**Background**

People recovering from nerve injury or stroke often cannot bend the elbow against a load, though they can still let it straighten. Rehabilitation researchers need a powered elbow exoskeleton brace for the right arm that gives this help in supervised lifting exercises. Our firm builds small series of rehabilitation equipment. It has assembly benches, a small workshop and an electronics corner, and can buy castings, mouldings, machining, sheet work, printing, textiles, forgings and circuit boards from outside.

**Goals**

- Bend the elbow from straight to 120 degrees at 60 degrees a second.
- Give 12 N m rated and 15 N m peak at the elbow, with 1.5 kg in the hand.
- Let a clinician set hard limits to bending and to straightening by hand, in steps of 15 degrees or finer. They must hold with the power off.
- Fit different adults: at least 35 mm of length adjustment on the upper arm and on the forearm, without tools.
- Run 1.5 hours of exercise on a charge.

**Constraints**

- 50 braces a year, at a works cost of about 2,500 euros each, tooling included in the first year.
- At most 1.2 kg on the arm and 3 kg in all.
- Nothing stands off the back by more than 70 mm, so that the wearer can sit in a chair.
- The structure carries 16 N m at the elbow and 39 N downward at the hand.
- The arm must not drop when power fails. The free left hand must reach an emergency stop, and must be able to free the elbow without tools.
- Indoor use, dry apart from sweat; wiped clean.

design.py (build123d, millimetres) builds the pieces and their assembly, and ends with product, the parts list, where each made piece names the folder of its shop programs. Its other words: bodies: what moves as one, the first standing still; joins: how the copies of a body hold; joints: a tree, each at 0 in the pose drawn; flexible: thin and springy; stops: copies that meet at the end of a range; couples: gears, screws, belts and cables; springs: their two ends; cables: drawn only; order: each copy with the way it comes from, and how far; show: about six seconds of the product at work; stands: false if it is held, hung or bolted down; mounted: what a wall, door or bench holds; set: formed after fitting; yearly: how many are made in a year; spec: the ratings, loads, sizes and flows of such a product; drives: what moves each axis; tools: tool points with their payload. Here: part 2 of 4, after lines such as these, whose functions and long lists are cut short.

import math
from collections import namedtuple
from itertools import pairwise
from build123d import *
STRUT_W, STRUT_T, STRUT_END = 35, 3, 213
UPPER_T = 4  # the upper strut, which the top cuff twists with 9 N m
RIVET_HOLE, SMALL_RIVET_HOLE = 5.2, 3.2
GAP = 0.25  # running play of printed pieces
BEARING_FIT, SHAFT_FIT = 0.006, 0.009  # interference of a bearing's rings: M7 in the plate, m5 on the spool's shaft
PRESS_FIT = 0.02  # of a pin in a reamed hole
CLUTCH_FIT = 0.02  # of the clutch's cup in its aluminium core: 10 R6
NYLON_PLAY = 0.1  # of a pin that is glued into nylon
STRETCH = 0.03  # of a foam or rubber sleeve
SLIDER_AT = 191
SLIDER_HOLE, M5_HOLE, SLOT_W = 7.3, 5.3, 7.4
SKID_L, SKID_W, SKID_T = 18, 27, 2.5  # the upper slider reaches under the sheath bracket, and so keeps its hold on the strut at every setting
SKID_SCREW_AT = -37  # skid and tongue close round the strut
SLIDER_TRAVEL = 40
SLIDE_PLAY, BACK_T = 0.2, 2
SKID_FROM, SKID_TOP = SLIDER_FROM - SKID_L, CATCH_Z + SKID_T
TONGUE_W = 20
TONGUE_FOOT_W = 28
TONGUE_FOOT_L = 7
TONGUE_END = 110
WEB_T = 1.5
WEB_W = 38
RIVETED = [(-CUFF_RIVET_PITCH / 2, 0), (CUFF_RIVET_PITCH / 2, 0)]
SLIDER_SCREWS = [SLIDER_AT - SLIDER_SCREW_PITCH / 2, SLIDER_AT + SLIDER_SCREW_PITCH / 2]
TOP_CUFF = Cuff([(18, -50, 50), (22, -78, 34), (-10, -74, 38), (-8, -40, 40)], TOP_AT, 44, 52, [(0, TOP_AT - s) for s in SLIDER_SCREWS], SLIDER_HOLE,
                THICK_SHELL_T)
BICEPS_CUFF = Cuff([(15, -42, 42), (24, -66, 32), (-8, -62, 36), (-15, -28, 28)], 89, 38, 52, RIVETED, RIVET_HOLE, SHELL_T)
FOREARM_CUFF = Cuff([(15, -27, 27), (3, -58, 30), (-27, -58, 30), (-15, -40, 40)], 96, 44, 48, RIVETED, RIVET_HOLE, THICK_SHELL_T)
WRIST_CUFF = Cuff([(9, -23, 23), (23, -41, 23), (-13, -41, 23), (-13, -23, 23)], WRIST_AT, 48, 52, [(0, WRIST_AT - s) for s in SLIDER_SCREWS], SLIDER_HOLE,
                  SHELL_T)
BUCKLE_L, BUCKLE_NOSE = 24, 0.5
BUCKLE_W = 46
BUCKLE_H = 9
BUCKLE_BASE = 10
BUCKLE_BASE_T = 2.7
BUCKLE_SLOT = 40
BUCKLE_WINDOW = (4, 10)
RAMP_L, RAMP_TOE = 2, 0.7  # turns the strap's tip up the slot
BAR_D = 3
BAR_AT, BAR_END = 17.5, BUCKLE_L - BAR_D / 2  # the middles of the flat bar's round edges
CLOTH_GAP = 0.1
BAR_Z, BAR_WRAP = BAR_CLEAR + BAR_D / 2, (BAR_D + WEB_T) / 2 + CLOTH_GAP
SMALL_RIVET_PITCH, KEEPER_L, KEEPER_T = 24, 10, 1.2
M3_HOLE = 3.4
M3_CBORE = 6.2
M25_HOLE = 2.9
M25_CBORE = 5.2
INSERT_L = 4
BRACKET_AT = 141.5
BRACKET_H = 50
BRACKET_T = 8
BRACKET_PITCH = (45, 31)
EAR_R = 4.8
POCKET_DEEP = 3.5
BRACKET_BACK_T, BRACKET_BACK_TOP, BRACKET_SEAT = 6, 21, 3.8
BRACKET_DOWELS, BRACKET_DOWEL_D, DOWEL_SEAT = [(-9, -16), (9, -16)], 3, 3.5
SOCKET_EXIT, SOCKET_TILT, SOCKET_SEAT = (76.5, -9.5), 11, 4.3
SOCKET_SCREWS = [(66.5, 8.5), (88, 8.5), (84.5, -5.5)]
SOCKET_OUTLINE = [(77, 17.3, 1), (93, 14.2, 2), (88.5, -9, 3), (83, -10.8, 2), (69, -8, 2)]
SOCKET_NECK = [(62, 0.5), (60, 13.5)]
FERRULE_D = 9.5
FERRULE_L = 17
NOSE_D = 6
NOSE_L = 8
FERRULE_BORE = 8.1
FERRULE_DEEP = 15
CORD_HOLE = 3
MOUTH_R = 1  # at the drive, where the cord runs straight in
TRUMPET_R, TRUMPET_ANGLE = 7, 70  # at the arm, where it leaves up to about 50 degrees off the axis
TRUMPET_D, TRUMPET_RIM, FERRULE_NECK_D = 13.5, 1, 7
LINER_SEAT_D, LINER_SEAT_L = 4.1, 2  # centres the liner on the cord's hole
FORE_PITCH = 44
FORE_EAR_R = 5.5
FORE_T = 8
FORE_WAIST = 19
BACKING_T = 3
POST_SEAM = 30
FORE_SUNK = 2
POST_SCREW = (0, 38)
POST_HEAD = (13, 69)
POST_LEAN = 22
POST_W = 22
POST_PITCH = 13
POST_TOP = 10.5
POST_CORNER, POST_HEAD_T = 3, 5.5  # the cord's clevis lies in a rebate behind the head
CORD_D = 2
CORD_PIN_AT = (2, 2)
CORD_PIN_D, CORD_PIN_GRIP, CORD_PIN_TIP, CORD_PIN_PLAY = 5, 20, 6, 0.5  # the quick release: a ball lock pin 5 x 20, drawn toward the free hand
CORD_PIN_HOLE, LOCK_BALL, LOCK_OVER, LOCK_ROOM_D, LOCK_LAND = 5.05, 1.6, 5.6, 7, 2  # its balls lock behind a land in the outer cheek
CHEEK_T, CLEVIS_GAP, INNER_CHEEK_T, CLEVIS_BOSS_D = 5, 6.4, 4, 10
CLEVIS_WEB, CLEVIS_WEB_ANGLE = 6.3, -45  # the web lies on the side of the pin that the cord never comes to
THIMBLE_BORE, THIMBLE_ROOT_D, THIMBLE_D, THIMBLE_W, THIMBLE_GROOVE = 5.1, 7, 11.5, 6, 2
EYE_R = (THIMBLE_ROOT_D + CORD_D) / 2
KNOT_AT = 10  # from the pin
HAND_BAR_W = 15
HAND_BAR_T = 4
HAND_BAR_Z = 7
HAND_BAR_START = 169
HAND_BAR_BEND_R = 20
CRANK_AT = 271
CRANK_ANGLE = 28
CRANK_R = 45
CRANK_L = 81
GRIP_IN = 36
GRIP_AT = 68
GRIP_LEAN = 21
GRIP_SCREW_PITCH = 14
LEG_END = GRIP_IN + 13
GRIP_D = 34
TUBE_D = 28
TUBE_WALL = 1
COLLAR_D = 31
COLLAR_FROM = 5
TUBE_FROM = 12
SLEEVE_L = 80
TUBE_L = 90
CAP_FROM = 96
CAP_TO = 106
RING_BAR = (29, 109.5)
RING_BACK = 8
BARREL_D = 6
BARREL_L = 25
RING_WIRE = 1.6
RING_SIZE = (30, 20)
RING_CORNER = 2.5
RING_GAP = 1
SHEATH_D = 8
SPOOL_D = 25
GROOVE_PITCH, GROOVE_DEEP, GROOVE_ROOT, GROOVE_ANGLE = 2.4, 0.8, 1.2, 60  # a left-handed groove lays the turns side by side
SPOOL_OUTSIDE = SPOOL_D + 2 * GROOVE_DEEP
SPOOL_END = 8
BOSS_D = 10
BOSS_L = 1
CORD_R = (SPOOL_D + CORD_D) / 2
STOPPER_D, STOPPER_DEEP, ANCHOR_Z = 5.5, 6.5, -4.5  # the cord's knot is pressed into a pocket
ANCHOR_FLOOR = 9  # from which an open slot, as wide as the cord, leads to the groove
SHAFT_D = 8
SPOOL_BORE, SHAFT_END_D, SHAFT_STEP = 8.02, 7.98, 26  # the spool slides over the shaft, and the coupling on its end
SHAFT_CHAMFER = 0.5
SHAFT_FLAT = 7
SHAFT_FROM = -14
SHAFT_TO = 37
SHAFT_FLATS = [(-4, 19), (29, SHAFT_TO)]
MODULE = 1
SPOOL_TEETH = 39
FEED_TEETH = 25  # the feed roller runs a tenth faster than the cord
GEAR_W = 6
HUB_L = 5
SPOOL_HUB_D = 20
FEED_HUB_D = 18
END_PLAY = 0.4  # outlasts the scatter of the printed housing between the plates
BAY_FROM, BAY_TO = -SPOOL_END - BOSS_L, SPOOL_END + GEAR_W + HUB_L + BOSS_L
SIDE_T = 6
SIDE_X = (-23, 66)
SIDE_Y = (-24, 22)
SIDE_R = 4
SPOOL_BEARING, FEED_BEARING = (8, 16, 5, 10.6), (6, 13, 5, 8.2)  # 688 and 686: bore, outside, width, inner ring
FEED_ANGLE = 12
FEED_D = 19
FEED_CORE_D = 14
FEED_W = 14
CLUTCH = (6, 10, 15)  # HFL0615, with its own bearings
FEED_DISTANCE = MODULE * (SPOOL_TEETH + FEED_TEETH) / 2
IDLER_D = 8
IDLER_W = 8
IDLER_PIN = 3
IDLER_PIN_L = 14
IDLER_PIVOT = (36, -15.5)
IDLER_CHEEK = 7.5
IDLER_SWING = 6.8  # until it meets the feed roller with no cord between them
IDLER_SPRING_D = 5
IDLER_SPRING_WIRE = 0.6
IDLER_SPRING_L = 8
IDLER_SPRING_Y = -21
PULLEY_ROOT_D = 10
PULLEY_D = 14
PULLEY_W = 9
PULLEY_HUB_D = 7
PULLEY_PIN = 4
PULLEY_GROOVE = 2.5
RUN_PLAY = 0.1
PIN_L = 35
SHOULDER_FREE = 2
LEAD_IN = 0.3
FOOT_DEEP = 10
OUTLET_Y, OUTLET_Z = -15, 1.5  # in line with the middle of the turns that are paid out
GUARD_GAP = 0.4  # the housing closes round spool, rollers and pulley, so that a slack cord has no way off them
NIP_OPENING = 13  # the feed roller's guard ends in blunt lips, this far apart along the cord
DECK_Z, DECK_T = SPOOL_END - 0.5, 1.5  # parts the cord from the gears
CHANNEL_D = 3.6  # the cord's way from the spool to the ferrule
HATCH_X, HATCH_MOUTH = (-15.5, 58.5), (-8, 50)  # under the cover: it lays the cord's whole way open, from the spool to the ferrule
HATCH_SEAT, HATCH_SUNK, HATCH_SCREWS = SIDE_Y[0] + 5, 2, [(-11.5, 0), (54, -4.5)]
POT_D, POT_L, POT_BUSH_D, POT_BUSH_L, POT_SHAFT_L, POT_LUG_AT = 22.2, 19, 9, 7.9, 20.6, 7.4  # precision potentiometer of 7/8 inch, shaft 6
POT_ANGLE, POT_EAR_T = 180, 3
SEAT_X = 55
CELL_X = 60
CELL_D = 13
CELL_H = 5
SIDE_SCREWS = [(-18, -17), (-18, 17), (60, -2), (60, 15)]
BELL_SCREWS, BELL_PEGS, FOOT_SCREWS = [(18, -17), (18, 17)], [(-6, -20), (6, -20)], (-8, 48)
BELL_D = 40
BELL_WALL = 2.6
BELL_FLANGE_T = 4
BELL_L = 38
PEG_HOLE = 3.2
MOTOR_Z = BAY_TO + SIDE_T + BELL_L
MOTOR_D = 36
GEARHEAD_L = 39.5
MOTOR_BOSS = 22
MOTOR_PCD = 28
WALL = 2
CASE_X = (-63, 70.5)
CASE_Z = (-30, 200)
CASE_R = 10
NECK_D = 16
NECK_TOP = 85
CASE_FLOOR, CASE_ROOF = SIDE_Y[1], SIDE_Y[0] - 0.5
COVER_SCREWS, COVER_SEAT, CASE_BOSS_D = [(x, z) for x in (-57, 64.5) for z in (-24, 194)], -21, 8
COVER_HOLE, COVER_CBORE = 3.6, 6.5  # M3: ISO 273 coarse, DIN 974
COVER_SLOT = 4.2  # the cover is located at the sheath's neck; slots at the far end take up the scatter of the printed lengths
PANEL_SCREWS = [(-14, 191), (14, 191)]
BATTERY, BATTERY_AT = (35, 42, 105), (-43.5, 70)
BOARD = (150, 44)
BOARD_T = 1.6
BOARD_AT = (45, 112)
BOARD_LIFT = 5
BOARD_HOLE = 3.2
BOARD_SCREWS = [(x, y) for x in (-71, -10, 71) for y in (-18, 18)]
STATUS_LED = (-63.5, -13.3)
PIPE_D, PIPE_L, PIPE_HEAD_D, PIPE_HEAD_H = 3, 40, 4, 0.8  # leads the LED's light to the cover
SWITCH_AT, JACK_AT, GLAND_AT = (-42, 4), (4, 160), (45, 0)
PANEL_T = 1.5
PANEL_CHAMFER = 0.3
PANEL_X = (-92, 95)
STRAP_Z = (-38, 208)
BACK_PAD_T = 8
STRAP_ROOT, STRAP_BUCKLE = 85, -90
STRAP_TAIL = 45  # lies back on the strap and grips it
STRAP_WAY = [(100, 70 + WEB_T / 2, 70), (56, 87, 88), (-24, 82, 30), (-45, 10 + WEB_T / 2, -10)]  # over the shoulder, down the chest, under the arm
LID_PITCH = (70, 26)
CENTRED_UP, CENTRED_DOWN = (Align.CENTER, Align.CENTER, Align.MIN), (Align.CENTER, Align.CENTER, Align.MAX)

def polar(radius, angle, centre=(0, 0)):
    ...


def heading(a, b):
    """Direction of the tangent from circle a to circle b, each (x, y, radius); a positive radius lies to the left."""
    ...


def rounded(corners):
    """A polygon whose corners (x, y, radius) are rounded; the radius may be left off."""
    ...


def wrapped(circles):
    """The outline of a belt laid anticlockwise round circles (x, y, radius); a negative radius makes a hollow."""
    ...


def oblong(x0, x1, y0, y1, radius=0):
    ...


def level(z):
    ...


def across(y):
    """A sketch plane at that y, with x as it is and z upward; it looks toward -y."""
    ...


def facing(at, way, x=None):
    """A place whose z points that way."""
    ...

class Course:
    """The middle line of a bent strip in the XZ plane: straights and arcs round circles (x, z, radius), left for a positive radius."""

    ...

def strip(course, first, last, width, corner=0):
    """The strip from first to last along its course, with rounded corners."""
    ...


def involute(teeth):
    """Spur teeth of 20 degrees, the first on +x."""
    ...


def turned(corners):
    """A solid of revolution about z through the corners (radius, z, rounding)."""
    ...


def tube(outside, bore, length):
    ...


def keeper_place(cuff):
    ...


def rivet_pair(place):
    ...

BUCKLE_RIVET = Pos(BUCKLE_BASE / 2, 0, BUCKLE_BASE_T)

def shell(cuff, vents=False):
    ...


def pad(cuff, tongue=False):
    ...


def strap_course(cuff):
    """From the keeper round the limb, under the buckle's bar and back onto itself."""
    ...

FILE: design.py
def strap(cuff):
    course = strap_course(cuff)
    with BuildPart() as band:
        add(strip(course, course.along(0, 0.5) - KEEPER_L * 0.8, course.along(-1, 0.8), WEB_W))
        with Locations(*rivet_pair(keeper_place(cuff))):
            Hole(SMALL_RIVET_HOLE / 2, 2 * WEB_T)
    return band.part


def make_top_shell():
    return shell(TOP_CUFF, vents=True)


def make_biceps_shell():
    return shell(BICEPS_CUFF)


def make_forearm_shell():
    return shell(FOREARM_CUFF)


def make_wrist_shell():
    return shell(WRIST_CUFF)


def make_top_pad():
    return pad(TOP_CUFF)


def make_biceps_pad():
    return pad(BICEPS_CUFF, tongue=True)


def make_forearm_pad():
    return pad(FOREARM_CUFF)


def make_wrist_pad():
    return pad(WRIST_CUFF)


def make_top_strap():
    return strap(TOP_CUFF)


def make_biceps_strap():
    return strap(BICEPS_CUFF)


def make_forearm_strap():
    return strap(FOREARM_CUFF)


def make_wrist_strap():
    return strap(WRIST_CUFF)


def make_buckle():
    with BuildPart() as buckle:
        with BuildSketch(Plane.XZ):
            add(rounded([(0, 0), (BUCKLE_L + BUCKLE_NOSE, 0), (BUCKLE_L + BUCKLE_NOSE, BUCKLE_H, 2), (BUCKLE_BASE, BUCKLE_H, 4), (0, BUCKLE_BASE_T + 1, 1)]))
        extrude(amount=BUCKLE_W / 2, both=True)
        with BuildSketch(Plane.XZ):
            add(rounded([(-1, BUCKLE_BASE_T), (BUCKLE_BASE, BUCKLE_BASE_T), (BUCKLE_BASE + RAMP_L, RAMP_TOE), (BUCKLE_BASE + RAMP_L, -1), (BUCKLE_L + 1, -1),
                         (BUCKLE_L + 1, BUCKLE_H + 1), (-1, BUCKLE_H + 1)]))
            with Locations(((BAR_AT + BAR_END) / 2, BAR_Z)):
                SlotCenterToCenter(BAR_END - BAR_AT, BAR_D, mode=Mode.SUBTRACT)
        extrude(amount=BUCKLE_SLOT / 2, both=True, mode=Mode.SUBTRACT)
        with Locations(*rivet_pair(BUCKLE_RIVET)):
            Hole(SMALL_RIVET_HOLE / 2)
        with BuildSketch(Plane(BUCKLE_RIVET)):
            RectangleRounded(*BUCKLE_WINDOW, 0.8)
        extrude(amount=-BUCKLE_BASE_T, mode=Mode.SUBTRACT)
    return buckle.part


def make_strap_keeper():
    with BuildPart() as keeper:
        with BuildSketch():
            RectangleRounded(KEEPER_L, WEB_W - 2, 3)
            with GridLocations(0, SMALL_RIVET_PITCH, 1, 2):
                Circle(SMALL_RIVET_HOLE / 2, mode=Mode.SUBTRACT)
        extrude(amount=KEEPER_T)
    return keeper.part


# ================================================================ sheath bracket: z = 0 on the strut's outer face
BRACKET_SCREWS = [(i * BRACKET_PITCH[0] / 2, j * BRACKET_PITCH[1] / 2) for i in (-1, 1) for j in (-1, 1)]
SOCKET = facing((*SOCKET_EXIT, 0), (*polar(1, 90 - SOCKET_TILT), 0), (0, 0, 1))
LIP = UPPER_T - 0.2  # the screws close the rest


def bracket_plan(top):
    (x, y), low = BRACKET_SCREWS[-1], BRACKET_H / 2
    corner = STRUT_W / 2 - 1
    return wrapped([(corner, 2 - low, 2), (x, -y, EAR_R), (x + 10, 0, -12), (x, y, EAR_R), (corner, top - 2, 2), (-corner, top - 2, 2), (-x, y, EAR_R),
                    (-x - 10, 0, -12), (-x, -y, EAR_R), (-corner, 2 - low, 2)])


FERRULE_TOP = NOSE_L + FERRULE_L
FERRULE_FLOOR = FERRULE_TOP - FERRULE_DEEP
TRUMPET_FOOT = TRUMPET_RIM + (TRUMPET_D - FERRULE_D) / 2  # its back is a cone of 45 degrees
TRUMPET_MOUTH, TRUMPET_THROAT = CORD_HOLE / 2 + TRUMPET_R * (1 - math.cos(math.radians(TRUMPET_ANGLE))), TRUMPET_R * math.sin(math.radians(TRUMPET_ANGLE))


def ferrule_seat():
    rim, neck, body, sheath = TRUMPET_D / 2 + 0.2, FERRULE_NECK_D / 2 + 0.1, FERRULE_D / 2, SHEATH_D / 2 + 0.2
    return turned([(0, -3), (rim, -3), (rim, TRUMPET_RIM + 0.2), (body + 0.2, TRUMPET_FOOT + 0.2), (neck, TRUMPET_FOOT + 0.2), (neck, NOSE_L), (body, NOSE_L),
                   (body, FERRULE_TOP + 0.1), (sheath, FERRULE_TOP + 0.1), (sheath, FERRULE_TOP + 5), (0, FERRULE_TOP + 5)])


def make_sheath_bracket():
    arm = [(20, 18), (20, -19), (26, -19), (46, -3.5, 20)]
    with BuildPart() as bracket:
        with BuildSketch():
            add(bracket_plan(BRACKET_H / 2))
            add(rounded([*arm, (*SOCKET_NECK[0], 3), *SOCKET_OUTLINE[::-1], (*SOCKET_NECK[1], 30)]))
        extrude(amount=BRACKET_T)
        with BuildSketch():
            add(bracket_plan(BRACKET_H / 2))
            add(rounded([*arm, (58, -0.5), (57, 13.8)]))
            Rectangle(STRUT_W + 0.4, 2 * BRACKET_H, mode=Mode.SUBTRACT)
        extrude(amount=-LIP)
        with BuildSketch(level(BRACKET_T)):
            with GridLocations(17, 21, 2, 2):
                RectangleRounded(11.5, 16.5, 1.5)
        extrude(amount=-POCKET_DEEP, mode=Mode.SUBTRACT)
        with BuildSketch(level(BRACKET_T)):
            add(rounded([(26, 4, 0.8), (56, 7.3, 0.8), (56, 10.3, 0.8), (29.5, 12.5, 1.5)]))
            add(rounded([(23.5, -1, 1), (26.5, -11.5, 1.5), (42, -2.5, 10), (56, 2, 0.8), (56, 4.8, 0.8)]))
        extrude(amount=-POCKET_DEEP, mode=Mode.SUBTRACT)
        with Locations(*[(x, y, BRACKET_T) for x, y in BRACKET_DOWELS]):
            CounterBoreHole(BRACKET_DOWEL_D / 2, 3.6, BRACKET_T - DOWEL_SEAT)
        with BuildSketch():
            add(oblong(-SKID_W / 2 - GAP, SKID_W / 2 + GAP, SLIDER_AT + SKID_FROM - BRACKET_AT - 0.5, BRACKET_H, 2))
        extrude(amount=SKID_TOP + GAP, mode=Mode.SUBTRACT)  # room for the slider's skid
        with Locations(*[(x, y, BRACKET_T) for x, y in BRACKET_SCREWS]):
            CounterBoreHole(M3_HOLE / 2, M3_CBORE / 2, BRACKET_T - BRACKET_SEAT)
        with Locations(*[(x, y, BRACKET_T) for x, y in SOCKET_SCREWS]):
            CounterBoreHole(M25_HOLE / 2, M25_CBORE / 2, BRACKET_T - SOCKET_SEAT)
        add(SOCKET * ferrule_seat(), mode=Mode.SUBTRACT)
    return bracket.part


def make_bracket_back():
    shoulder = TONGUE_END + TONGUE_FOOT_L + SLIDER_TRAVEL - BRACKET_AT  # stops the tongue's foot
    with BuildPart() as back:
        with BuildSketch():
            add(bracket_plan(BRACKET_H / 2))
            add(oblong(-BRACKET_H, BRACKET_H, BRACKET_BACK_TOP, BRACKET_H), mode=Mode.SUBTRACT)
            with Locations(*BRACKET_SCREWS):
                Circle(2, mode=Mode.SUBTRACT)  # M3 inserts
        extrude(amount=-BRACKET_BACK_T)
        with BuildSketch():
            Rectangle(TONGUE_W + 2 * GAP, 2 * BRACKET_H)
            add(oblong(-TONGUE_FOOT_W / 2 - GAP, TONGUE_FOOT_W / 2 + GAP, -BRACKET_H, shoulder))
        extrude(amount=-SLIDE_PLAY - BACK_T - GAP, mode=Mode.SUBTRACT)
        with BuildSketch():
            SlotCenterPoint((0, BRACKET_BACK_TOP), (0, SLIDER_AT + SKID_SCREW_AT - BRACKET_AT), M3_CBORE + 2 * GAP)
        extrude(amount=-SLIDE_PLAY - BACK_T - 2, mode=Mode.SUBTRACT)  # for the head of the skid's screw
    return back.part


def make_socket_cap():
    with BuildPart() as cap:
        with BuildSketch():
            add(rounded([(*SOCKET_NECK[0], 3), *SOCKET_OUTLINE[::-1], (*SOCKET_NECK[1], 2)]))
            with Locations(*SOCKET_SCREWS):
                Circle(1.75, mode=Mode.SUBTRACT)  # M2.5 inserts
        extrude(amount=-BRACKET_T)
        add(SOCKET * ferrule_seat(), mode=Mode.SUBTRACT)
    return cap.part


def ferrule(nose):
    """The body with the seats of sheath and liner, behind that nose."""
    with BuildPart() as part:
        add(turned([*nose, (FERRULE_D / 2, NOSE_L), (FERRULE_D / 2, FERRULE_TOP), (CORD_HOLE / 2, FERRULE_TOP)]))
        with Locations((0, 0, FERRULE_TOP)):
            CounterBoreHole(LINER_SEAT_D / 2, FERRULE_BORE / 2, FERRULE_DEEP, FERRULE_DEEP + LINER_SEAT_L)
    return part.part


def make_ferrule():
    neck, bore = FERRULE_NECK_D / 2, CORD_HOLE / 2
    with BuildPart() as part:
        add(ferrule([(bore, 0), (TRUMPET_D / 2, 0), (TRUMPET_D / 2, TRUMPET_RIM), (FERRULE_D / 2, TRUMPET_FOOT), (neck, TRUMPET_FOOT), (neck, NOSE_L)]))
        with BuildSketch(Plane.XZ):
            with BuildLine():
                Polyline((bore, TRUMPET_THROAT), (0, TRUMPET_THROAT), (0, 0), (TRUMPET_MOUTH, 0))
                RadiusArc((TRUMPET_MOUTH, 0), (bore, TRUMPET_THROAT), TRUMPET_R)
            make_face()
        revolve(axis=Axis.Z, mode=Mode.SUBTRACT)
    return part.part


def make_drive_ferrule():
    return ferrule([(CORD_HOLE / 2, 0, MOUTH_R), (NOSE_D / 2 - 0.3, 0), (NOSE_D / 2, 0.3), (NOSE_D / 2, NOSE_L)])


# ================================================================ forearm bracket and post: z = 0 on the strut's outer face
EAR = FORE_PITCH / 2
POST_SCREWS, LOWER_SCREWS = [(-EAR, EAR), (EAR, EAR), POST_SCREW], [(-EAR, -EAR), (EAR, -EAR)]
HEAD = Pos(*POST_HEAD) * Rot(0, 0, -POST_LEAN)
CLEVIS_SEAT = Pos(0, 0, FORE_T - POST_HEAD_T) * HEAD
CLAMP_SCREWS = [(i * POST_PITCH / 2, j * POST_PITCH / 2) for i in (-1, 1) for j in (-1, 1)]
RIVET_SUNK = 0.5
LOCK_Z = LOCK_LAND - CHEEK_T  # the clevis's sizes count from its seat on the post
CLEVIS_L, CLEVIS_H = CORD_PIN_GRIP - CORD_PIN_PLAY - LOCK_Z, CHEEK_T + CLEVIS_GAP + INNER_CHEEK_T
CLEVIS_TAP = CHEEK_T + 2.5


def forearm_plan(top):
    hollow = 17
    return wrapped([(-EAR, -EAR, FORE_EAR_R), (0, -FORE_WAIST - 26, -25), (EAR, -EAR, FORE_EAR_R), (FORE_WAIST + hollow, 0, -hollow), (EAR, EAR, FORE_EAR_R), *top,
                    (-EAR, EAR, FORE_EAR_R), (-FORE_WAIST - hollow, 0, -hollow)])


SHOULDERS = [(EAR - 7, POST_SEAM - 2, 2), (7 - EAR, POST_SEAM - 2, 2)]


def make_forearm_bracket():
    with BuildPart() as bracket:
        with BuildSketch():
            add(forearm_plan(SHOULDERS))
        extrude(amount=FORE_T)
        chamfer(bracket.edges().group_by(Axis.Z)[-1], 0.5)
        with BuildSketch():
            add(forearm_plan(SHOULDERS))
            add(oblong(-FORE_PITCH, FORE_PITCH, -STRUT_W / 2 - 0.2, FORE_PITCH), mode=Mode.SUBTRACT)
        extrude(amount=-STRUT_T)  # lip under the strut's edge
        with BuildSketch(level(FORE_T)):
            with Locations((-2.5, 26)):
                SlotOverall(9, 3)
        extrude(amount=-3, mode=Mode.SUBTRACT)
        with Locations(*[(0, y, FORE_T) for y, _ in RIVETED]):
            CounterBoreHole(RIVET_HOLE / 2, 5.5, RIVET_SUNK)
        with Locations(*[(x, y, FORE_T) for x, y in LOWER_SCREWS]):
            CounterBoreHole(M3_HOLE / 2, M3_CBORE / 2, FORE_SUNK)
        with Locations(*POST_SCREWS[:2]):
            Hole(M3_HOLE / 2)
    return bracket.part


def make_backing_plate():
    with BuildPart() as plate:
        with BuildSketch():
            add(forearm_plan([(16, POST_SEAM + 6, -7), (*POST_SCREW, FORE_EAR_R), (-16, POST_SEAM + 6, -7)]))
            with Locations(*[(0, y) for y, _ in RIVETED]):
                Circle(RIVET_HOLE / 2, mode=Mode.SUBTRACT)
            with Locations(*POST_SCREWS, *LOWER_SCREWS):
                Circle(1.5, mode=Mode.SUBTRACT)  # M3
        extrude(amount=BACKING_T)
    return plate.part


def make_anchor_post():
    on_head = lambda x, y: tuple((HEAD * Pos(x, y)).position)[:2]
    half = POST_W / 2
    stem = [(17, POST_SEAM - 4), (*on_head(half, -28), 10), (*on_head(half, POST_TOP), POST_CORNER), (*on_head(-half, POST_TOP), POST_CORNER),
            (*on_head(-half, -18), 20), (-8, 37, 10), (-18, POST_SEAM - 4)]
    with BuildPart() as post:
        with BuildSketch():
            add(rounded(stem))
            add(oblong(-FORE_PITCH, FORE_PITCH, 0, POST_SEAM + 0.2), mode=Mode.SUBTRACT)
        extrude(amount=FORE_T)
        chamfer(post.edges().group_by(Axis.Z)[-1], 0.5)
        with BuildSketch():
            add(rounded(stem))
            add(forearm_plan(SHOULDERS))
            add(oblong(-FORE_PITCH, FORE_PITCH, -FORE_PITCH, STRUT_W / 2 + 0.1), mode=Mode.SUBTRACT)
        extrude(amount=-STRUT_T)  # its foot lies under the bracket
        with BuildSketch(Plane(CLEVIS_SEAT)):
            Rectangle(2 * POST_W, 2 * (POST_TOP + GAP))
        extrude(amount=-FORE_T, mode=Mode.SUBTRACT)  # the clevis's rebate
        with Locations(CLEVIS_SEAT * Pos(*CORD_PIN_AT)):
            Cylinder(LOCK_ROOM_D / 2, LOCK_Z + CORD_PIN_PLAY + CORD_PIN_TIP + 0.8, align=CENTRED_UP, mode=Mode.SUBTRACT)  # for the pin's tip
        with Locations(*POST_SCREWS, *[on_head(*p) for p in CLAMP_SCREWS]):
            Hole(M3_HOLE / 2)
    return post.part


def make_cord_clamp():
    """A clevis that holds the release pin on both sides of the thimble, and is open toward the cord through the elbow's whole range."""
    with BuildPart() as clamp:
        with BuildSketch():
            RectangleRounded(POST_W, 2 * POST_TOP, POST_CORNER)
        extrude(amount=-CLEVIS_H)
        with Locations(CORD_PIN_AT):
            Cylinder(CLEVIS_BOSS_D / 2, CLEVIS_L, align=CENTRED_DOWN)
        with BuildSketch(Plane(Pos(*CORD_PIN_AT, -CHEEK_T) * Rot(0, 0, CLEVIS_WEB_ANGLE))):
            add(oblong(-POST_W, CLEVIS_WEB, -POST_W, POST_W))
        extrude(amount=-CLEVIS_GAP, mode=Mode.SUBTRACT)
        with Locations(CORD_PIN_AT):
            CounterBoreHole(CORD_PIN_HOLE / 2, LOCK_ROOM_D / 2, -LOCK_Z)
        with Locations(Pos(*CORD_PIN_AT, -CLEVIS_L) * Rot(180, 0, 0)):
            Cone(0, CORD_PIN_HOLE / 2 + LEAD_IN, CORD_PIN_HOLE / 2 + LEAD_IN, align=CENTRED_DOWN, mode=Mode.SUBTRACT)
        with Locations(*CLAMP_SCREWS):
            Hole(1.5, CLEVIS_TAP)  # M3
    return clamp.part


def make_thimble():
    """It swivels on the pin, so that the cord leaves its eye straight at every angle."""
    with BuildPart() as thimble:
        Cylinder(THIMBLE_D / 2, THIMBLE_W)
        Torus(THIMBLE_ROOT_D / 2 + THIMBLE_GROOVE, THIMBLE_GROOVE, mode=Mode.SUBTRACT)
        Hole(THIMBLE_BORE / 2)
    return thimble.part


def make_cord_knot():
    """The cord's eye, drawn tight round the thimble, and its knot."""
    neck = (CORD_D / 2, KNOT_AT)
    leaves = polar(EYE_R, heading((0, 0, EYE_R), (*neck, 0)) - 90)
    with BuildPart() as knot:
        with BuildLine() as eye:
            Line(neck, leaves)
            ThreePointArc(leaves, (0, -EYE_R), (-leaves[0], leaves[1]))
            Line((-leaves[0], leaves[1]), (-neck[0], neck[1]))
        with BuildSketch(Plane(origin=neck, z_dir=eye.line.edges()[0] % 0)):
            Circle(CORD_D / 2 - 0.02)
        sweep(path=eye.line)
        for x, y, lean in ((0.2, -0.5, 0), (-1.4, 1, 6), (-2.2, 2.6, -8)):
            with Locations(Location((x, KNOT_AT + y, 0), (90, lean, 0))):
                Cylinder(CORD_D * 0.95, CORD_D * 0.7)
                Torus(CORD_D * 0.95, CORD_D / 2)
    return knot.part


# ================================================================ hand bar and grip: x along the bar's cranked end, z as on the arm
BAR_LEVEL, MID_CURL = HAND_BAR_Z + HAND_BAR_T / 2, HAND_BAR_BEND_R + HAND_BAR_T / 2
LEG_X = CRANK_L - HAND_BAR_T / 2
BAR_COURSE = Course([(0, BAR_LEVEL, 0), (LEG_X - MID_CURL, BAR_LEVEL - MID_CURL, -MID_CURL), (LEG_X, -LEG_END, 0)], HAND_BAR_T)
GRIP_SCREWS = [facing((CRANK_L, 0, -GRIP_IN + side * GRIP_SCREW_PITCH / 2), (1, 0, 0)) for side in (-1, 1)]
GRIP = facing((GRIP_AT, 0, -GRIP_IN), (*polar(1, 90 + GRIP_LEAN), 0), (*polar(1, GRIP_LEAN), 0))
CORE_TOP, SLEEVE_BORE = TUBE_FROM + TUBE_L - 0.3, round(TUBE_D * (1 - STRETCH))


def make_hand_bar():
    half, root = HAND_BAR_W / 2, Rot(0, 0, CRANK_ANGLE) * Pos(-CRANK_AT, 0)
    on_root = lambda x, y: tuple((root * Pos(x, y)).position)[:2]
    mitre, joint = half * math.tan(math.radians(CRANK_ANGLE / 2)), CRANK_L / 2
    with BuildPart() as bar:
        with BuildSketch(level(HAND_BAR_Z)):
            add(rounded([(*on_root(HAND_BAR_START, half), 2), (*on_root(HAND_BAR_START, -half), 2), (mitre, -half, CRANK_R - half), (joint, -half), (joint, half),
                         (-mitre, half, CRANK_R + half)]))
            with Locations(*[on_root(x, 0) for x in SLIDER_SCREWS]):
                Circle(M5_HOLE / 2, mode=Mode.SUBTRACT)
        extrude(amount=HAND_BAR_T)
        add(strip(BAR_COURSE, joint, BAR_COURSE.length, HAND_BAR_W))
        fillet(bar.edges().filter_by(Axis.X).group_by(Axis.Z)[0], 3)
        with Locations(*GRIP_SCREWS):
            Hole(2.25, 2 * HAND_BAR_T)
    return bar.part


def make_grip_core():
    leg, plug = CRANK_L - HAND_BAR_T, TUBE_D / 2 - TUBE_WALL - 0.15
    with BuildPart() as core:
        with BuildSketch(level(-GRIP_IN)):
            add(rounded([(leg - 12, -HAND_BAR_W / 2, 4), (leg, -HAND_BAR_W / 2), (leg, 11), (leg - 17, 5.5)]))
        extrude(amount=GRIP_SCREW_PITCH / 2 + 4.5, both=True)
        add(GRIP * turned([(0, COLLAR_FROM), (COLLAR_D / 2, COLLAR_FROM, 2), (COLLAR_D / 2, TUBE_FROM), (plug, TUBE_FROM), (plug, TUBE_FROM + 12),
                           (6, TUBE_FROM + 20), (6, CORE_TOP - 16), (plug, CORE_TOP - 8), (plug, CORE_TOP - 1), (plug - 1, CORE_TOP), (0, CORE_TOP)]))
        with Locations(*[place * Pos(0, 0, -HAND_BAR_T) for place in GRIP_SCREWS], GRIP * Pos(0, 0, CORE_TOP)):
            Cylinder(2.5, 9, align=CENTRED_DOWN, mode=Mode.SUBTRACT)  # M4 inserts
    return core.part


def make_grip_tube():
    return tube(TUBE_D, TUBE_D - 2 * TUBE_WALL, TUBE_L)


def make_grip_sleeve():
    return tube(GRIP_D, SLEEVE_BORE, SLEEVE_L)


RING_PLACE = Pos(*RING_BAR, -GRIP_IN - RING_BACK)


def make_grip_cap():
    """z along the grip."""
    top, (x, y) = TUBE_FROM + TUBE_L, RING_BAR
    with BuildPart() as cap:
        add(turned([(2.25, top), (TUBE_D / 2 + 0.15, top), (TUBE_D / 2 + 0.15, CAP_FROM + 0.4), (TUBE_D / 2 + 0.5, CAP_FROM), (COLLAR_D / 2, CAP_FROM),
                    (COLLAR_D / 2, CAP_TO, 1.5), (2.25, CAP_TO)]))
        with BuildSketch(Plane(GRIP.inverse() * Pos(0, 0, -GRIP_IN - RING_BACK))):
            add(rounded([(x - 8, y - 15.2), (x + 12.5, y - 7.3), (x + BARREL_L / 2, y), (x - BARREL_L / 2, y), (x - BARREL_L / 2, y - 3), (x - 7, y - 9)]))
        extrude(amount=1.75, both=True)  # lug for the sling's ring
        with Locations(GRIP.inverse() * RING_PLACE * Rot(0, 90, 0)):
            Cylinder(BARREL_D / 2, BARREL_L)
            Cylinder(RING_WIRE / 2 + 0.3, BARREL_L + 2, mode=Mode.SUBTRACT)
    return cap.part


def make_sling_ring():
    with BuildPart() as ring:
        with BuildLine() as wire:
            half, height = RING_SIZE[0] / 2, RING_SIZE[1]
            FilletPolyline((RING_GAP / 2, 0), (half, 0), (half, height), (-half, height), (-half, 0), (-RING_GAP / 2, 0), radius=RING_CORNER)
        with BuildSketch(Plane.YZ.offset(RING_GAP / 2)):
            Circle(RING_WIRE / 2)
        sweep(path=wire.line)
    return ring.part


# ================================================================ drive
FEED = polar(FEED_DISTANCE, FEED_ANGLE)
CORD_NORMAL = FEED_ANGLE + math.degrees(math.acos((CORD_R + (FEED_D + CORD_D) / 2) / FEED_DISTANCE))  # the cord crosses between spool and feed roller
CORD_WAY = (*polar(1, CORD_NORMAL - 90), 0)
POT = polar(MODULE * SPOOL_TEETH, POT_ANGLE)
IDLER = polar(-(FEED_D + IDLER_D) / 2 - CORD_D, CORD_NORMAL, FEED)
PULLEY_R = (PULLEY_ROOT_D + CORD_D) / 2
PULLEY = ((CORD_R + PULLEY_R - (OUTLET_Y + PULLEY_R) * math.sin(math.radians(CORD_NORMAL))) / math.cos(math.radians(CORD_NORMAL)), OUTLET_Y + PULLEY_R)
HUB_SCREW_Z = GEAR_W + HUB_L / 2
PIN_Z = (BAY_FROM + BAY_TO - PIN_L) / 2
STOPPER = facing((0, SPOOL_D / 2, ANCHOR_Z), (0, 1, 0))
ANCHOR_TURN = math.degrees(math.acos((ANCHOR_FLOOR + CORD_D / 2) / CORD_R))  # from the pocket to where the cord joins the groove


def groove_turn():
    """One turn of the cord's groove, from +x."""
    root, deep = SPOOL_D / 2, GROOVE_DEEP + 0.1
    top = GROOVE_ROOT / 2 + deep * math.tan(math.radians(GROOVE_ANGLE / 2))
    with BuildPart() as turn:
        with BuildLine() as path:
            Helix(GROOVE_PITCH, GROOVE_PITCH, root, lefthand=True)
        with BuildSketch(Plane.XZ):
            add(rounded([(root, -GROOVE_ROOT / 2), (root + deep, -top), (root + deep, top), (root, GROOVE_ROOT / 2)]))
        sweep(path=path.line, is_frenet=True)
    return turn.part


def make_spool():
    bore, barrel, turn = SPOOL_BORE / 2, SPOOL_OUTSIDE / 2, groove_turn()
    with BuildPart() as spool:
        add(turned([(bore, BAY_FROM), (BOSS_D / 2, BAY_FROM), (BOSS_D / 2, -SPOOL_END), (barrel, -SPOOL_END), (barrel, SPOOL_END), (bore, SPOOL_END)]))
        for k in range(math.floor((-SPOOL_END - ANCHOR_Z) / GROOVE_PITCH - 0.5), math.ceil((SPOOL_END - ANCHOR_Z) / GROOVE_PITCH + 0.5)):
            add(Pos(0, 0, ANCHOR_Z + k * GROOVE_PITCH) * Rot(0, 0, 90) * turn, mode=Mode.SUBTRACT)
        with Locations(Rot(0, 90, 0)):
            Cylinder(2.5, barrel + 1, align=CENTRED_UP, mode=Mode.SUBTRACT)  # M5 set screw
        with Locations(STOPPER):
            Hole(STOPPER_D / 2, STOPPER_DEEP)
        with BuildSketch(level(ANCHOR_Z)):
            add(oblong(0, barrel, ANCHOR_FLOOR, barrel + 1))
        extrude(amount=CORD_D / 2, both=True, mode=Mode.SUBTRACT)  # the cord's slot
    return spool.part


def make_spool_shaft():
    with BuildPart() as shaft:
        with Locations((0, 0, SHAFT_FROM)):
            Cylinder((SHAFT_D + SHAFT_FIT) / 2, SHAFT_STEP - SHAFT_FROM, align=CENTRED_UP)
            Cylinder(SHAFT_END_D / 2, SHAFT_TO - SHAFT_FROM, align=CENTRED_UP)
        ends = shaft.edges().filter_by(GeomType.CIRCLE).sort_by(Axis.Z)
        chamfer([ends[0], ends[-1]], SHAFT_CHAMFER)
        with BuildSketch(Plane.XZ):
            for start, end in SHAFT_FLATS:
                add(oblong(SHAFT_FLAT - SHAFT_D / 2, SHAFT_D, start, end))
        extrude(amount=SHAFT_D, both=True, mode=Mode.SUBTRACT)
    return shaft.part


def make_stopper_knot():
    """z = 0 on its pocket's floor."""
    with BuildPart() as knot:
        Cylinder(CORD_D * 0.8, STOPPER_DEEP - 1, align=CENTRED_UP)
        with Locations(*[(0, 0, CORD_D / 2 + k * CORD_D * 0.85) for k in range(3)]):
            Torus((STOPPER_D - CORD_D) / 2 - 0.05, CORD_D / 2)
    return knot.part

def gear(teeth, hub, bearing):
    with BuildPart() as wheel:
        with BuildSketch():
            add(involute(teeth))
        extrude(amount=GEAR_W)
        Cylinder(hub / 2, GEAR_W + HUB_L, align=CENTRED_UP)
        Cylinder(bearing[0] / 2 + BOSS_L, GEAR_W + HUB_L + BOSS_L - END_PLAY, align=CENTRED_UP)  # meets only the inner ring
        Hole(bearing[0] / 2)
        with Locations(facing((0, 0, HUB_SCREW_Z), (1, 0, 0))):
            Cylinder(1.5, hub / 2, align=CENTRED_UP, mode=Mode.SUBTRACT)  # M3 set screw
    return wheel.part


def make_spool_gear():
    return gear(SPOOL_TEETH, SPOOL_HUB_D, SPOOL_BEARING)


def make_feed_gear():
    return gear(FEED_TEETH, FEED_HUB_D, FEED_BEARING)


def make_sensor_gear():
    return gear(SPOOL_TEETH, FEED_HUB_D, FEED_BEARING)


FEED_END, FEED_CORE_BORE, FEED_BOSS_D = SPOOL_END - RUN_PLAY, CLUTCH[0] + 0.4, CLUTCH[0] + 2
TYRE_BORE = round(FEED_CORE_D * (1 - STRETCH), 1)


def make_feed_core():
    core, seat, bore = FEED_CORE_D / 2, (CLUTCH[1] - CLUTCH_FIT) / 2, FEED_CORE_BORE / 2
    return turned([(bore, BAY_FROM + RUN_PLAY), (FEED_BOSS_D / 2, BAY_FROM + RUN_PLAY), (FEED_BOSS_D / 2, -SPOOL_END), (core, -SPOOL_END), (core, FEED_END - 0.5),
                   (core - 0.5, FEED_END),
                   (seat + LEAD_IN, FEED_END), (seat, FEED_END - LEAD_IN), (seat, FEED_END - CLUTCH[2]), (bore, FEED_END - CLUTCH[2])])


def make_feed_tyre():
    return tube(FEED_D, TYRE_BORE, FEED_W)


def make_idler_roller():
    return tube(IDLER_D, IDLER_PIN + RUN_PLAY, IDLER_W)


def make_idler_arm():
    """From the pivot."""
    x, y, seat = IDLER[0] - IDLER_PIVOT[0], IDLER[1] - IDLER_PIVOT[1], IDLER_SPRING_Y + IDLER_SPRING_L - IDLER_PIVOT[1]
    with BuildPart() as arm:
        with BuildSketch():
            add(wrapped([(0, 0, 2.8), (x, y, 3.2), (x - 2.5, seat + 1, 1), (x + 4, seat, 0)]))
        extrude(amount=IDLER_CHEEK, both=True)
        with BuildSketch():
            add(rounded([(x - 6, y - IDLER_D / 2 - 0.6), (x + 6, y - IDLER_D / 2 - 0.6), (x + 6, y + 6), (x - 6, y + 6)]))
        extrude(amount=IDLER_W / 2 + GAP, both=True, mode=Mode.SUBTRACT)
        with Locations((0, 0, BAY_FROM + GAP)):
            Cylinder(2.8, BAY_TO - BAY_FROM - 2 * GAP, align=CENTRED_UP)
        with Locations(facing((x, seat, 0), (0, -1, 0))):
            Cylinder(IDLER_SPRING_D / 2 - IDLER_SPRING_WIRE - 0.2, 1.5, align=CENTRED_UP)
        Hole(IDLER_PIN / 2 + 0.15)
        with Locations((x, y, -IDLER_CHEEK)):
            Cylinder((IDLER_PIN + NYLON_PLAY) / 2, IDLER_PIN_L, align=CENTRED_UP, mode=Mode.SUBTRACT)  # blind: the outer plate keeps the pin in
    return arm.part


def make_idler_spring():
    return tube(IDLER_SPRING_D, IDLER_SPRING_D - 2 * IDLER_SPRING_WIRE, IDLER_SPRING_L)


def make_guide_pulley():
    bore, hub, rim, half, groove = (PULLEY_PIN + RUN_PLAY) / 2, PULLEY_HUB_D / 2, PULLEY_D / 2, PULLEY_W / 2, PULLEY_GROOVE
    first, last = BAY_FROM + GAP, BAY_TO - GAP
    with BuildPart() as pulley:
        add(turned([(bore, first), (hub, first), (hub, OUTLET_Z - half), (rim, OUTLET_Z - half), (rim, OUTLET_Z + half), (hub, OUTLET_Z + half), (hub, last),
                    (bore, last)]))
        with Locations((0, 0, OUTLET_Z)):
            Torus(PULLEY_ROOT_D / 2 + groove, groove, mode=Mode.SUBTRACT)
    return pulley.part


SEATS = [(at, outside - BEARING_FIT, width, bore + 2 * SHOULDER_FREE) for at, (bore, outside, width, _) in (((0, 0), SPOOL_BEARING), (FEED, FEED_BEARING))]


def pin_holes(side):
    """The pins are tight in the outer plate and slide into the inner one."""
    return [(at, d - PRESS_FIT * (side < 0)) for at, d in ((IDLER_PIVOT, IDLER_PIN), (PULLEY, PULLEY_PIN))]


def side_plate(side):
    """z = 0 on the face toward the spool; the plate lies toward side."""
    with BuildPart() as plate:
        with BuildSketch():
            add(oblong(*SIDE_X, *SIDE_Y, SIDE_R))
        extrude(amount=side * SIDE_T)
        for at, seat, depth, behind in SEATS:
            with Locations(facing((*at, 0), (0, 0, -side))):
                CounterBoreHole(behind / 2, seat / 2, depth)
                Cone(seat / 2, seat / 2 + LEAD_IN, LEAD_IN, align=CENTRED_DOWN, mode=Mode.SUBTRACT)
        for at, d in pin_holes(side):
            with Locations(facing((*at, 0), (0, 0, -side))):
                CounterSinkHole(d / 2, d / 2 + LEAD_IN, counter_sink_angle=90)
        with Locations(*SIDE_SCREWS):
            Hole(M3_HOLE / 2)
        if side > 0:
            with Locations(*BELL_SCREWS):
                Hole(1.5)  # M3
            with Locations(*BELL_PEGS):
                Hole(PEG_HOLE / 2)
        with Locations(*[facing((x, SIDE_Y[1], side * SIDE_T / 2), (0, 1, 0)) for x in FOOT_SCREWS]):
            Cylinder(1.5, FOOT_DEEP, align=CENTRED_DOWN, mode=Mode.SUBTRACT)  # M3
    return plate.part


def make_outer_plate():
    return side_plate(-1)


def make_inner_plate():
    return side_plate(1)


IDLER_ROOM_R = IDLER_D / 2 + GUARD_GAP


def cord_rooms():
    """Spool, rollers, pulley and the idler's arm, each with the gap to its guard."""
    closed = tuple((Pos(*IDLER_PIVOT) * Rot(0, 0, -IDLER_SWING) * Pos(Vector(IDLER) - Vector(IDLER_PIVOT))).position)[:2]
    with BuildSketch() as sketch:
        for at, radius in (((0, 0), CORD_R + CORD_D / 2), (FEED, FEED_D / 2), (PULLEY, PULLEY_D / 2)):
            with Locations(at):
                Circle(radius + GUARD_GAP)
        add(wrapped([(*IDLER_PIVOT, 3.2), (*closed, IDLER_ROOM_R), (*IDLER, IDLER_ROOM_R), (IDLER[0] - IDLER_ROOM_R + 1.5, HATCH_SEAT + 1.5, 1.5)]))
        add(wrapped([(*IDLER_PIVOT, 2.5), (*PULLEY, 2.5)]))
    return sketch.sketch


def cord_channel():
    """From the spool's turns to the pulley, and on to the ferrule."""
    leaves, half = polar(CORD_R, CORD_NORMAL), CHANNEL_D / 2
    run = math.dist(leaves, polar(-PULLEY_R, CORD_NORMAL, PULLEY))
    with BuildPart() as channel:
        with BuildSketch(Plane(origin=leaves, x_dir=CORD_WAY, z_dir=polar(-1, CORD_NORMAL))):
            add(rounded([(0, ANCHOR_Z + CORD_D / 2), (run, OUTLET_Z - half), (run, OUTLET_Z + half), (0, DECK_Z - DECK_T)]))
        extrude(amount=half, both=True)
        with Locations(facing((PULLEY[0] - PULLEY_R, OUTLET_Y, OUTLET_Z), (1, 0, 0))):
            Cylinder(half, SIDE_X[1] - PULLEY[0] + PULLEY_R, align=CENTRED_UP)
    return channel.part


def under_channel(x, play):
    """The point of the channel's far wall at that x, less the play."""
    return x, (CORD_R + CHANNEL_D / 2 - play - x * math.cos(math.radians(CORD_NORMAL))) / math.sin(math.radians(CORD_NORMAL))


def hatch_plan(play, *finger):
    """The flange on its two seats, the guards of spool and pulley, and the finger between spool and idler."""
    (first, last), (left, right) = [(a + play, b - play) for a, b in (HATCH_X, HATCH_MOUTH)]
    return rounded([(first, SIDE_Y[0]), (last, SIDE_Y[0]), (last, HATCH_SEAT), (right, HATCH_SEAT), (right, OUTLET_Y - play), (IDLER_PIVOT[0], OUTLET_Y - play), *finger,
                    (left, 0), (left, HATCH_SEAT), (first, HATCH_SEAT)])


def make_spool_housing():
    front = SIDE_Y[1] + 1
    with BuildPart() as housing:
        with BuildSketch(level(BAY_FROM)):
            add(oblong(*SIDE_X, *SIDE_Y, SIDE_R))
            add(rounded([(-7, front), (-7, 18.5, 1), (43.5, 18.5, 6), (43.5, 1, 2), (SEAT_X, 1, 2), (SEAT_X, front)]), mode=Mode.SUBTRACT)
            add(cord_rooms(), mode=Mode.SUBTRACT)
            with Locations(Pos(*FEED) * Rot(0, 0, CORD_NORMAL)):
                Rectangle(FEED_D / 2 + CORD_D, NIP_OPENING, align=(Align.MAX, Align.CENTER), mode=Mode.SUBTRACT)
        extrude(amount=BAY_TO - BAY_FROM)
        with BuildSketch(level(DECK_Z)):
            add(rounded([(-7, front), (-7, 0), (14, -6), (14, HATCH_SEAT, 2), (SEAT_X, HATCH_SEAT, 1), (SEAT_X, front)]))
            with Locations((0, 0), POT):
                Circle(MODULE * (SPOOL_TEETH + 2) / 2 + 0.6)
        extrude(amount=BAY_TO, mode=Mode.SUBTRACT)  # the gears' room
        with BuildSketch(level(BAY_FROM)):
            add(hatch_plan(0, under_channel(FEED[0] - 6, 0), under_channel(CORD_R / 2, 0)))
        extrude(amount=DECK_Z + GAP - BAY_FROM, mode=Mode.SUBTRACT)  # the hatch's opening
        add(cord_channel(), mode=Mode.SUBTRACT)
        with BuildSketch(level(BAY_FROM)):
            add(rounded([(SIDE_X[0], -POT_D / 2 - 4), (SIDE_X[0], POT_D / 2 + 4), (POT[0] - 9, POT_D / 2 - 3, 6), (POT[0] - 9, 3 - POT_D / 2, 6)]))
            with Locations(POT):
                Circle(POT_BUSH_D / 2 + 0.1, mode=Mode.SUBTRACT)
                with Locations((POT_LUG_AT, 0)):
                    Circle(1, mode=Mode.SUBTRACT)
        extrude(amount=POT_EAR_T)  # the potentiometer's ear
        with Locations(*SIDE_SCREWS):
            Hole(2)  # M3 inserts from both ends
        with Locations(*[facing((x, HATCH_SEAT, z), (0, -1, 0)) for x, z in HATCH_SCREWS]):
            Cylinder(2, INSERT_L + 1.5, align=CENTRED_DOWN, mode=Mode.SUBTRACT)  # M3 inserts
        with Locations(facing((SIDE_X[1], OUTLET_Y, OUTLET_Z), (1, 0, 0))):
            CounterBoreHole(NOSE_D / 2 + 0.1, CELL_D / 2 + 0.2, SIDE_X[1] - CELL_X, SIDE_X[1] - CELL_X - CELL_H + NOSE_L + 0.5)
        with BuildSketch(level(OUTLET_Z)):
            add(oblong(CELL_X + 1, SIDE_X[1], OUTLET_Y - 1.5, OUTLET_Y + 1.5))  # the load cell's lead
        extrude(amount=BAY_TO, mode=Mode.SUBTRACT)
    return housing.part


def make_cord_hatch():
    """It carries the idler's spring: with the hatch off the idler swings out, and the cord is laid in from the side."""
    spool, idler = CORD_R + CORD_D / 2 + GUARD_GAP, IDLER[0] - IDLER_ROOM_R
    with BuildPart() as hatch:
        with BuildSketch(level(BAY_FROM + GAP)):
            add(hatch_plan(GAP, (idler, OUTLET_Y), under_channel(idler, GAP), under_channel(spool, GAP), (spool, 0)))
            add(cord_rooms(), mode=Mode.SUBTRACT)
        extrude(amount=DECK_Z - BAY_FROM - GAP)
        add(cord_channel(), mode=Mode.SUBTRACT)
        with Locations(facing((IDLER[0], IDLER_SPRING_Y, 0), (0, 1, 0))):
            Cylinder(IDLER_SPRING_D / 2 + GAP, 3, align=CENTRED_UP, mode=Mode.SUBTRACT)
        with Locations(*[facing((x, SIDE_Y[0], z), (0, -1, 0)) for x, z in HATCH_SCREWS]):
            CounterBoreHole(M3_HOLE / 2, M3_CBORE / 2, HATCH_SUNK, HATCH_SEAT - SIDE_Y[0])
    return hatch.part


MOTOR_SCREWS = [polar(MOTOR_PCD / 2, a) for a in range(45, 360, 90)]


def make_motor_bell():
    with BuildPart() as bell:
        with BuildSketch():
            add(oblong(SIDE_X[0], -SIDE_X[0], *SIDE_Y, SIDE_R))
            with Locations(*SIDE_SCREWS[:2], *BELL_SCREWS):
                Circle(M3_HOLE / 2, mode=Mode.SUBTRACT)
        extrude(amount=BELL_FLANGE_T)
        Cylinder(BELL_D / 2, BELL_L, align=CENTRED_UP)
        Cylinder(BELL_D / 2 - BELL_WALL, BELL_L - BELL_FLANGE_T, align=CENTRED_UP, mode=Mode.SUBTRACT)
        Hole(MOTOR_BOSS / 2 + 0.1)
        with Locations(*MOTOR_SCREWS):
            Hole(M3_HOLE / 2)
        with BuildSketch(Plane.XZ):
            with Locations((0, (BELL_L - 1) / 2)):
                RectangleRounded(12, BELL_L - 2 * BELL_FLANGE_T - 1, 2)  # reaches the coupling's screws
        extrude(amount=BELL_D, mode=Mode.SUBTRACT)
        with Locations(*BELL_PEGS):
            Cylinder(PEG_HOLE / 2 - 0.1, 3, align=CENTRED_DOWN)
    return bell.part


# ================================================================ case, board, harness, pendant
def case_half(end):
    """The shell from the parting at the sheath's middle to the inner face at y = end."""
    way, depth = math.copysign(1, end - OUTLET_Y), abs(end - OUTLET_Y)
    with BuildPart() as half:
        with BuildSketch(across(OUTLET_Y)):
            add(oblong(CASE_X[0] - WALL, CASE_X[1] + WALL, CASE_Z[0] - WALL, CASE_Z[1] + WALL, CASE_R))
        extrude(amount=-way * (depth + WALL))
        fillet(half.edges().group_by(Axis.Y)[-1 if way > 0 else 0], 1.5 if way > 0 else 5)
        with Locations(facing((CASE_X[1], OUTLET_Y, OUTLET_Z), (1, 0, 0), (0, 0, -way))):
            Cylinder(NECK_D / 2, NECK_TOP - CASE_X[1], align=CENTRED_UP)
        with Locations((0, OUTLET_Y - way * NECK_D / 2, OUTLET_Z)):
            Box(4 * NECK_TOP, NECK_D, 2 * NECK_D, mode=Mode.SUBTRACT)
        with BuildPart(mode=Mode.SUBTRACT) as room:
            with BuildSketch(across(OUTLET_Y)):
                add(oblong(*CASE_X, *CASE_Z, CASE_R - WALL))
            extrude(amount=-way * depth)
            if way < 0:
                fillet(room.edges().group_by(Axis.Y)[0], 3)
        top = CELL_X + CELL_H + FERRULE_L + 0.3
        with Locations(facing((0, OUTLET_Y, OUTLET_Z), (1, 0, 0))):
            add(turned([(0, SIDE_X[1]), (FERRULE_D / 2 + 0.2, SIDE_X[1]), (FERRULE_D / 2 + 0.2, top), (SHEATH_D / 2 + 0.2, top), (SHEATH_D / 2 + 0.4, NECK_TOP + 1),
                        (0, NECK_TOP + 1)]), mode=Mode.SUBTRACT)
        with BuildSketch(across(OUTLET_Y)):
            with Locations(*COVER_SCREWS):
                Circle(CASE_BOSS_D / 2 + 0.5)
        extrude(amount=-way * (depth + 0.5))
    return half.part


*BOARD_POSTS, PIPE_AT = [(BOARD_AT[0] - y, BOARD_AT[1] + x) for x, y in [*BOARD_SCREWS, STATUS_LED]]
DRIVE_SCREWS = [(x, z) for x in FOOT_SCREWS for z in (BAY_FROM - SIDE_T / 2, BAY_TO + SIDE_T / 2)]
SADDLE_Z = MOTOR_Z + GEARHEAD_L + 10


def make_case():
    (bx, bz), (width, _, length) = BATTERY_AT, BATTERY
    with BuildPart() as case:
        add(case_half(CASE_FLOOR))
        with BuildSketch(across(CASE_FLOOR)):
            with Locations(*BOARD_POSTS, *PANEL_SCREWS):
                Circle(3.7)
        extrude(amount=BOARD_LIFT)
        with BuildSketch(across(CASE_FLOOR)):
            add(oblong(CASE_X[0], bx + width / 2 + 0.3 + 1.6, bz - length / 2 - 0.3 - 1.6, bz + length / 2 + 0.3 + 1.6))
            add(oblong(bx - width / 2 - 0.3, bx + width / 2 + 0.3, bz - length / 2 - 0.3, bz + length / 2 + 0.3), mode=Mode.SUBTRACT)
        extrude(amount=16)  # the battery's cradle
        with BuildSketch(level(SADDLE_Z)):
            add(oblong(-14, 14, 10, CASE_FLOOR))
            Circle(MOTOR_D / 2 + 0.2, mode=Mode.SUBTRACT)
        extrude(amount=3)  # the motor's saddle
        with BuildSketch(across(OUTLET_Y)):
            add(oblong(CASE_X[0] - 1, CASE_X[1] + 1, CASE_Z[0] - 1, CASE_Z[1] + 1, CASE_R - 1))
            add(oblong(*CASE_X, *CASE_Z, CASE_R - WALL), mode=Mode.SUBTRACT)
            with Locations((CASE_X[1], OUTLET_Z)):
                Rectangle(10, NECK_D + 1, mode=Mode.SUBTRACT)
            add(oblong(CASE_X[0] - WALL, CASE_X[1] + WALL, CASE_Z[1] - CASE_R, CASE_Z[1] + WALL), mode=Mode.SUBTRACT)
        extrude(amount=1.5)  # lip for the cover, open at the far end
        with Locations(*[facing((x, OUTLET_Y, z), (0, -1, 0)) for x, z in COVER_SCREWS]):
            Cylinder(2, 8, align=CENTRED_DOWN, mode=Mode.SUBTRACT)  # M3 inserts
        with Locations(*[facing((x, CASE_FLOOR - BOARD_LIFT, z), (0, -1, 0)) for x, z in BOARD_POSTS]):
            Cylinder(2, 5.5, align=CENTRED_DOWN, mode=Mode.SUBTRACT)
        for places, d in ((PANEL_SCREWS, 4), (DRIVE_SCREWS, M3_HOLE)):
            with Locations(*[facing((x, CASE_FLOOR, z), (0, 1, 0)) for x, z in places]):
                Hole(d / 2, BOARD_LIFT + 1)
        for at, d in ((SWITCH_AT, 20), (GLAND_AT, 12.2)):
            with Locations((*at, CASE_Z[1])):
                Hole(d / 2, WALL + 1)
        with Locations(facing((CASE_X[0], *JACK_AT), (1, 0, 0))):
            Hole(4.1, WALL + 1)
    return case.part


def make_cover():
    with BuildPart() as cover:
        add(case_half(CASE_ROOF))
        with BuildSketch(across(OUTLET_Y)):
            add(oblong(CASE_X[0] - 1.1, CASE_X[1] + 1.1, CASE_Z[0] - 1.1, CASE_Z[1] + 1.1, CASE_R - 0.9))
            add(oblong(*CASE_X, *CASE_Z, CASE_R - WALL), mode=Mode.SUBTRACT)
            with Locations((CASE_X[1], OUTLET_Z)):
                Rectangle(10, NECK_D + 0.4, mode=Mode.SUBTRACT)
        extrude(amount=1.7, mode=Mode.SUBTRACT)
        with BuildSketch(across(CASE_ROOF)):
            with Locations((0, SADDLE_Z + 15), (BOARD_AT[0], SADDLE_Z + 15)):
                with GridLocations(0, 7, 1, 8):
                    SlotOverall(26, 2.5)  # vents over motor and board
            with Locations(PIPE_AT):
                Circle((PIPE_D + NYLON_PLAY) / 2)
        extrude(amount=WALL, mode=Mode.SUBTRACT)
        with BuildSketch(across(COVER_SEAT)):
            with Locations(*COVER_SCREWS):
                Circle(COVER_CBORE / 2)
        extrude(amount=COVER_SEAT - CASE_ROOF + WALL, mode=Mode.SUBTRACT)
        with BuildSketch(across(OUTLET_Y)):
            with Locations(*COVER_SCREWS[::2]):
                Circle(COVER_HOLE / 2)
            with Locations(*COVER_SCREWS[1::2]):
                SlotOverall(COVER_SLOT, COVER_HOLE, rotation=90)
        extrude(amount=OUTLET_Y - COVER_SEAT, mode=Mode.SUBTRACT)
    return cover.part


BATTERY_PAD = (30, 90, 6)  # the cover squeezes it by a quarter


def make_battery_pad():
    with BuildPart() as foam:
        with BuildSketch():
            RectangleRounded(*BATTERY_PAD[:2], 3)
        extrude(amount=BATTERY_PAD[2])
    return foam.part


def make_board():
    with BuildPart() as board:
        with BuildSketch():
            Rectangle(*BOARD)
            with Locations(*BOARD_SCREWS):
                Circle(BOARD_HOLE / 2, mode=Mode.SUBTRACT)
        extrude(amount=BOARD_T)
    return board.part


PANEL_Y = CASE_FLOOR + WALL + PANEL_T
PANEL_MIDDLE = sum(STRAP_Z) / 2
WING = (STRAP_Z[1] - STRAP_Z[0]) / 2
SHOULDER_COURSE = Course([(STRAP_ROOT - KEEPER_L, WEB_T / 2, 0), *STRAP_WAY, *[(STRAP_BUCKLE + x, BAR_Z, -BAR_WRAP) for x in (BAR_AT, BAR_END)],
                          *[(x, z, -r - WEB_T - CLOTH_GAP) for x, z, r in STRAP_WAY[:-3:-1]]], WEB_T)


def make_back_panel():
    """x up, y across the back, z = 0 on the face toward the wearer."""
    (low, high), out, inner = PANEL_X, WING + BUCKLE_W / 2 + 1, WING - BUCKLE_W / 2 - 1
    edge = [(CASE_X[1] + 4, inner - 22, 15), (high, inner, 8), (high, out, 10), (low, out, 10), (low, inner, 8), (CASE_X[0] - 4, inner - 22, 15)]
    with BuildPart() as panel:
        with BuildSketch():
            add(rounded(edge + [(x, -y, r) for x, y, r in edge[::-1]]))
            with Locations((-38, 0)):
                RectangleRounded(30, 190, 10, mode=Mode.SUBTRACT)
            with Locations((24, -22)):
                RectangleRounded(70, 130, 10, mode=Mode.SUBTRACT)
        extrude(amount=-PANEL_T)
        chamfer(panel.faces().filter_by(Plane.XY).edges(), PANEL_CHAMFER)
        with BuildSketch():
            with Locations(*[(x, side * WING) for x in (STRAP_ROOT, STRAP_BUCKLE + BUCKLE_BASE / 2) for side in (-1, 1)]):
                with GridLocations(0, SMALL_RIVET_PITCH, 1, 2):
                    Circle(SMALL_RIVET_HOLE / 2)
            with Locations(*[(x, PANEL_MIDDLE - z) for x, z in DRIVE_SCREWS + PANEL_SCREWS]):
                Circle(M3_HOLE / 2)
        extrude(amount=-PANEL_T, mode=Mode.SUBTRACT)
    return panel.part


def make_back_pad():
    with BuildPart() as foam:
        with BuildSketch():
            add(oblong(*CASE_X, WEB_W / 2 + 1 - WING, WING - WEB_W / 2 - 1, 15))
            with Locations(*[(x, PANEL_MIDDLE - z) for x, z in DRIVE_SCREWS[1::2]]):
                Circle(4, mode=Mode.SUBTRACT)
            for x, z in DRIVE_SCREWS[::2]:
                SlotCenterPoint((x, WING), (x, PANEL_MIDDLE - z), 8, mode=Mode.SUBTRACT)  # a key reaches all four of the drive's screws
        extrude(amount=BACK_PAD_T)
    return foam.part


def make_shoulder_strap():
    with BuildPart() as band:
        add(strip(SHOULDER_COURSE, 0, SHOULDER_COURSE.along(-1) + STRAP_TAIL, WEB_W))
        with Locations(*rivet_pair(Pos(STRAP_ROOT, 0, WEB_T))):
            Hole(SMALL_RIVET_HOLE / 2, 2 * WEB_T)
    return band.part


LID_SCREWS = [(i * LID_PITCH[0] / 2, j * LID_PITCH[1] / 2) for i in (-1, 1) for j in (-1, 1)]
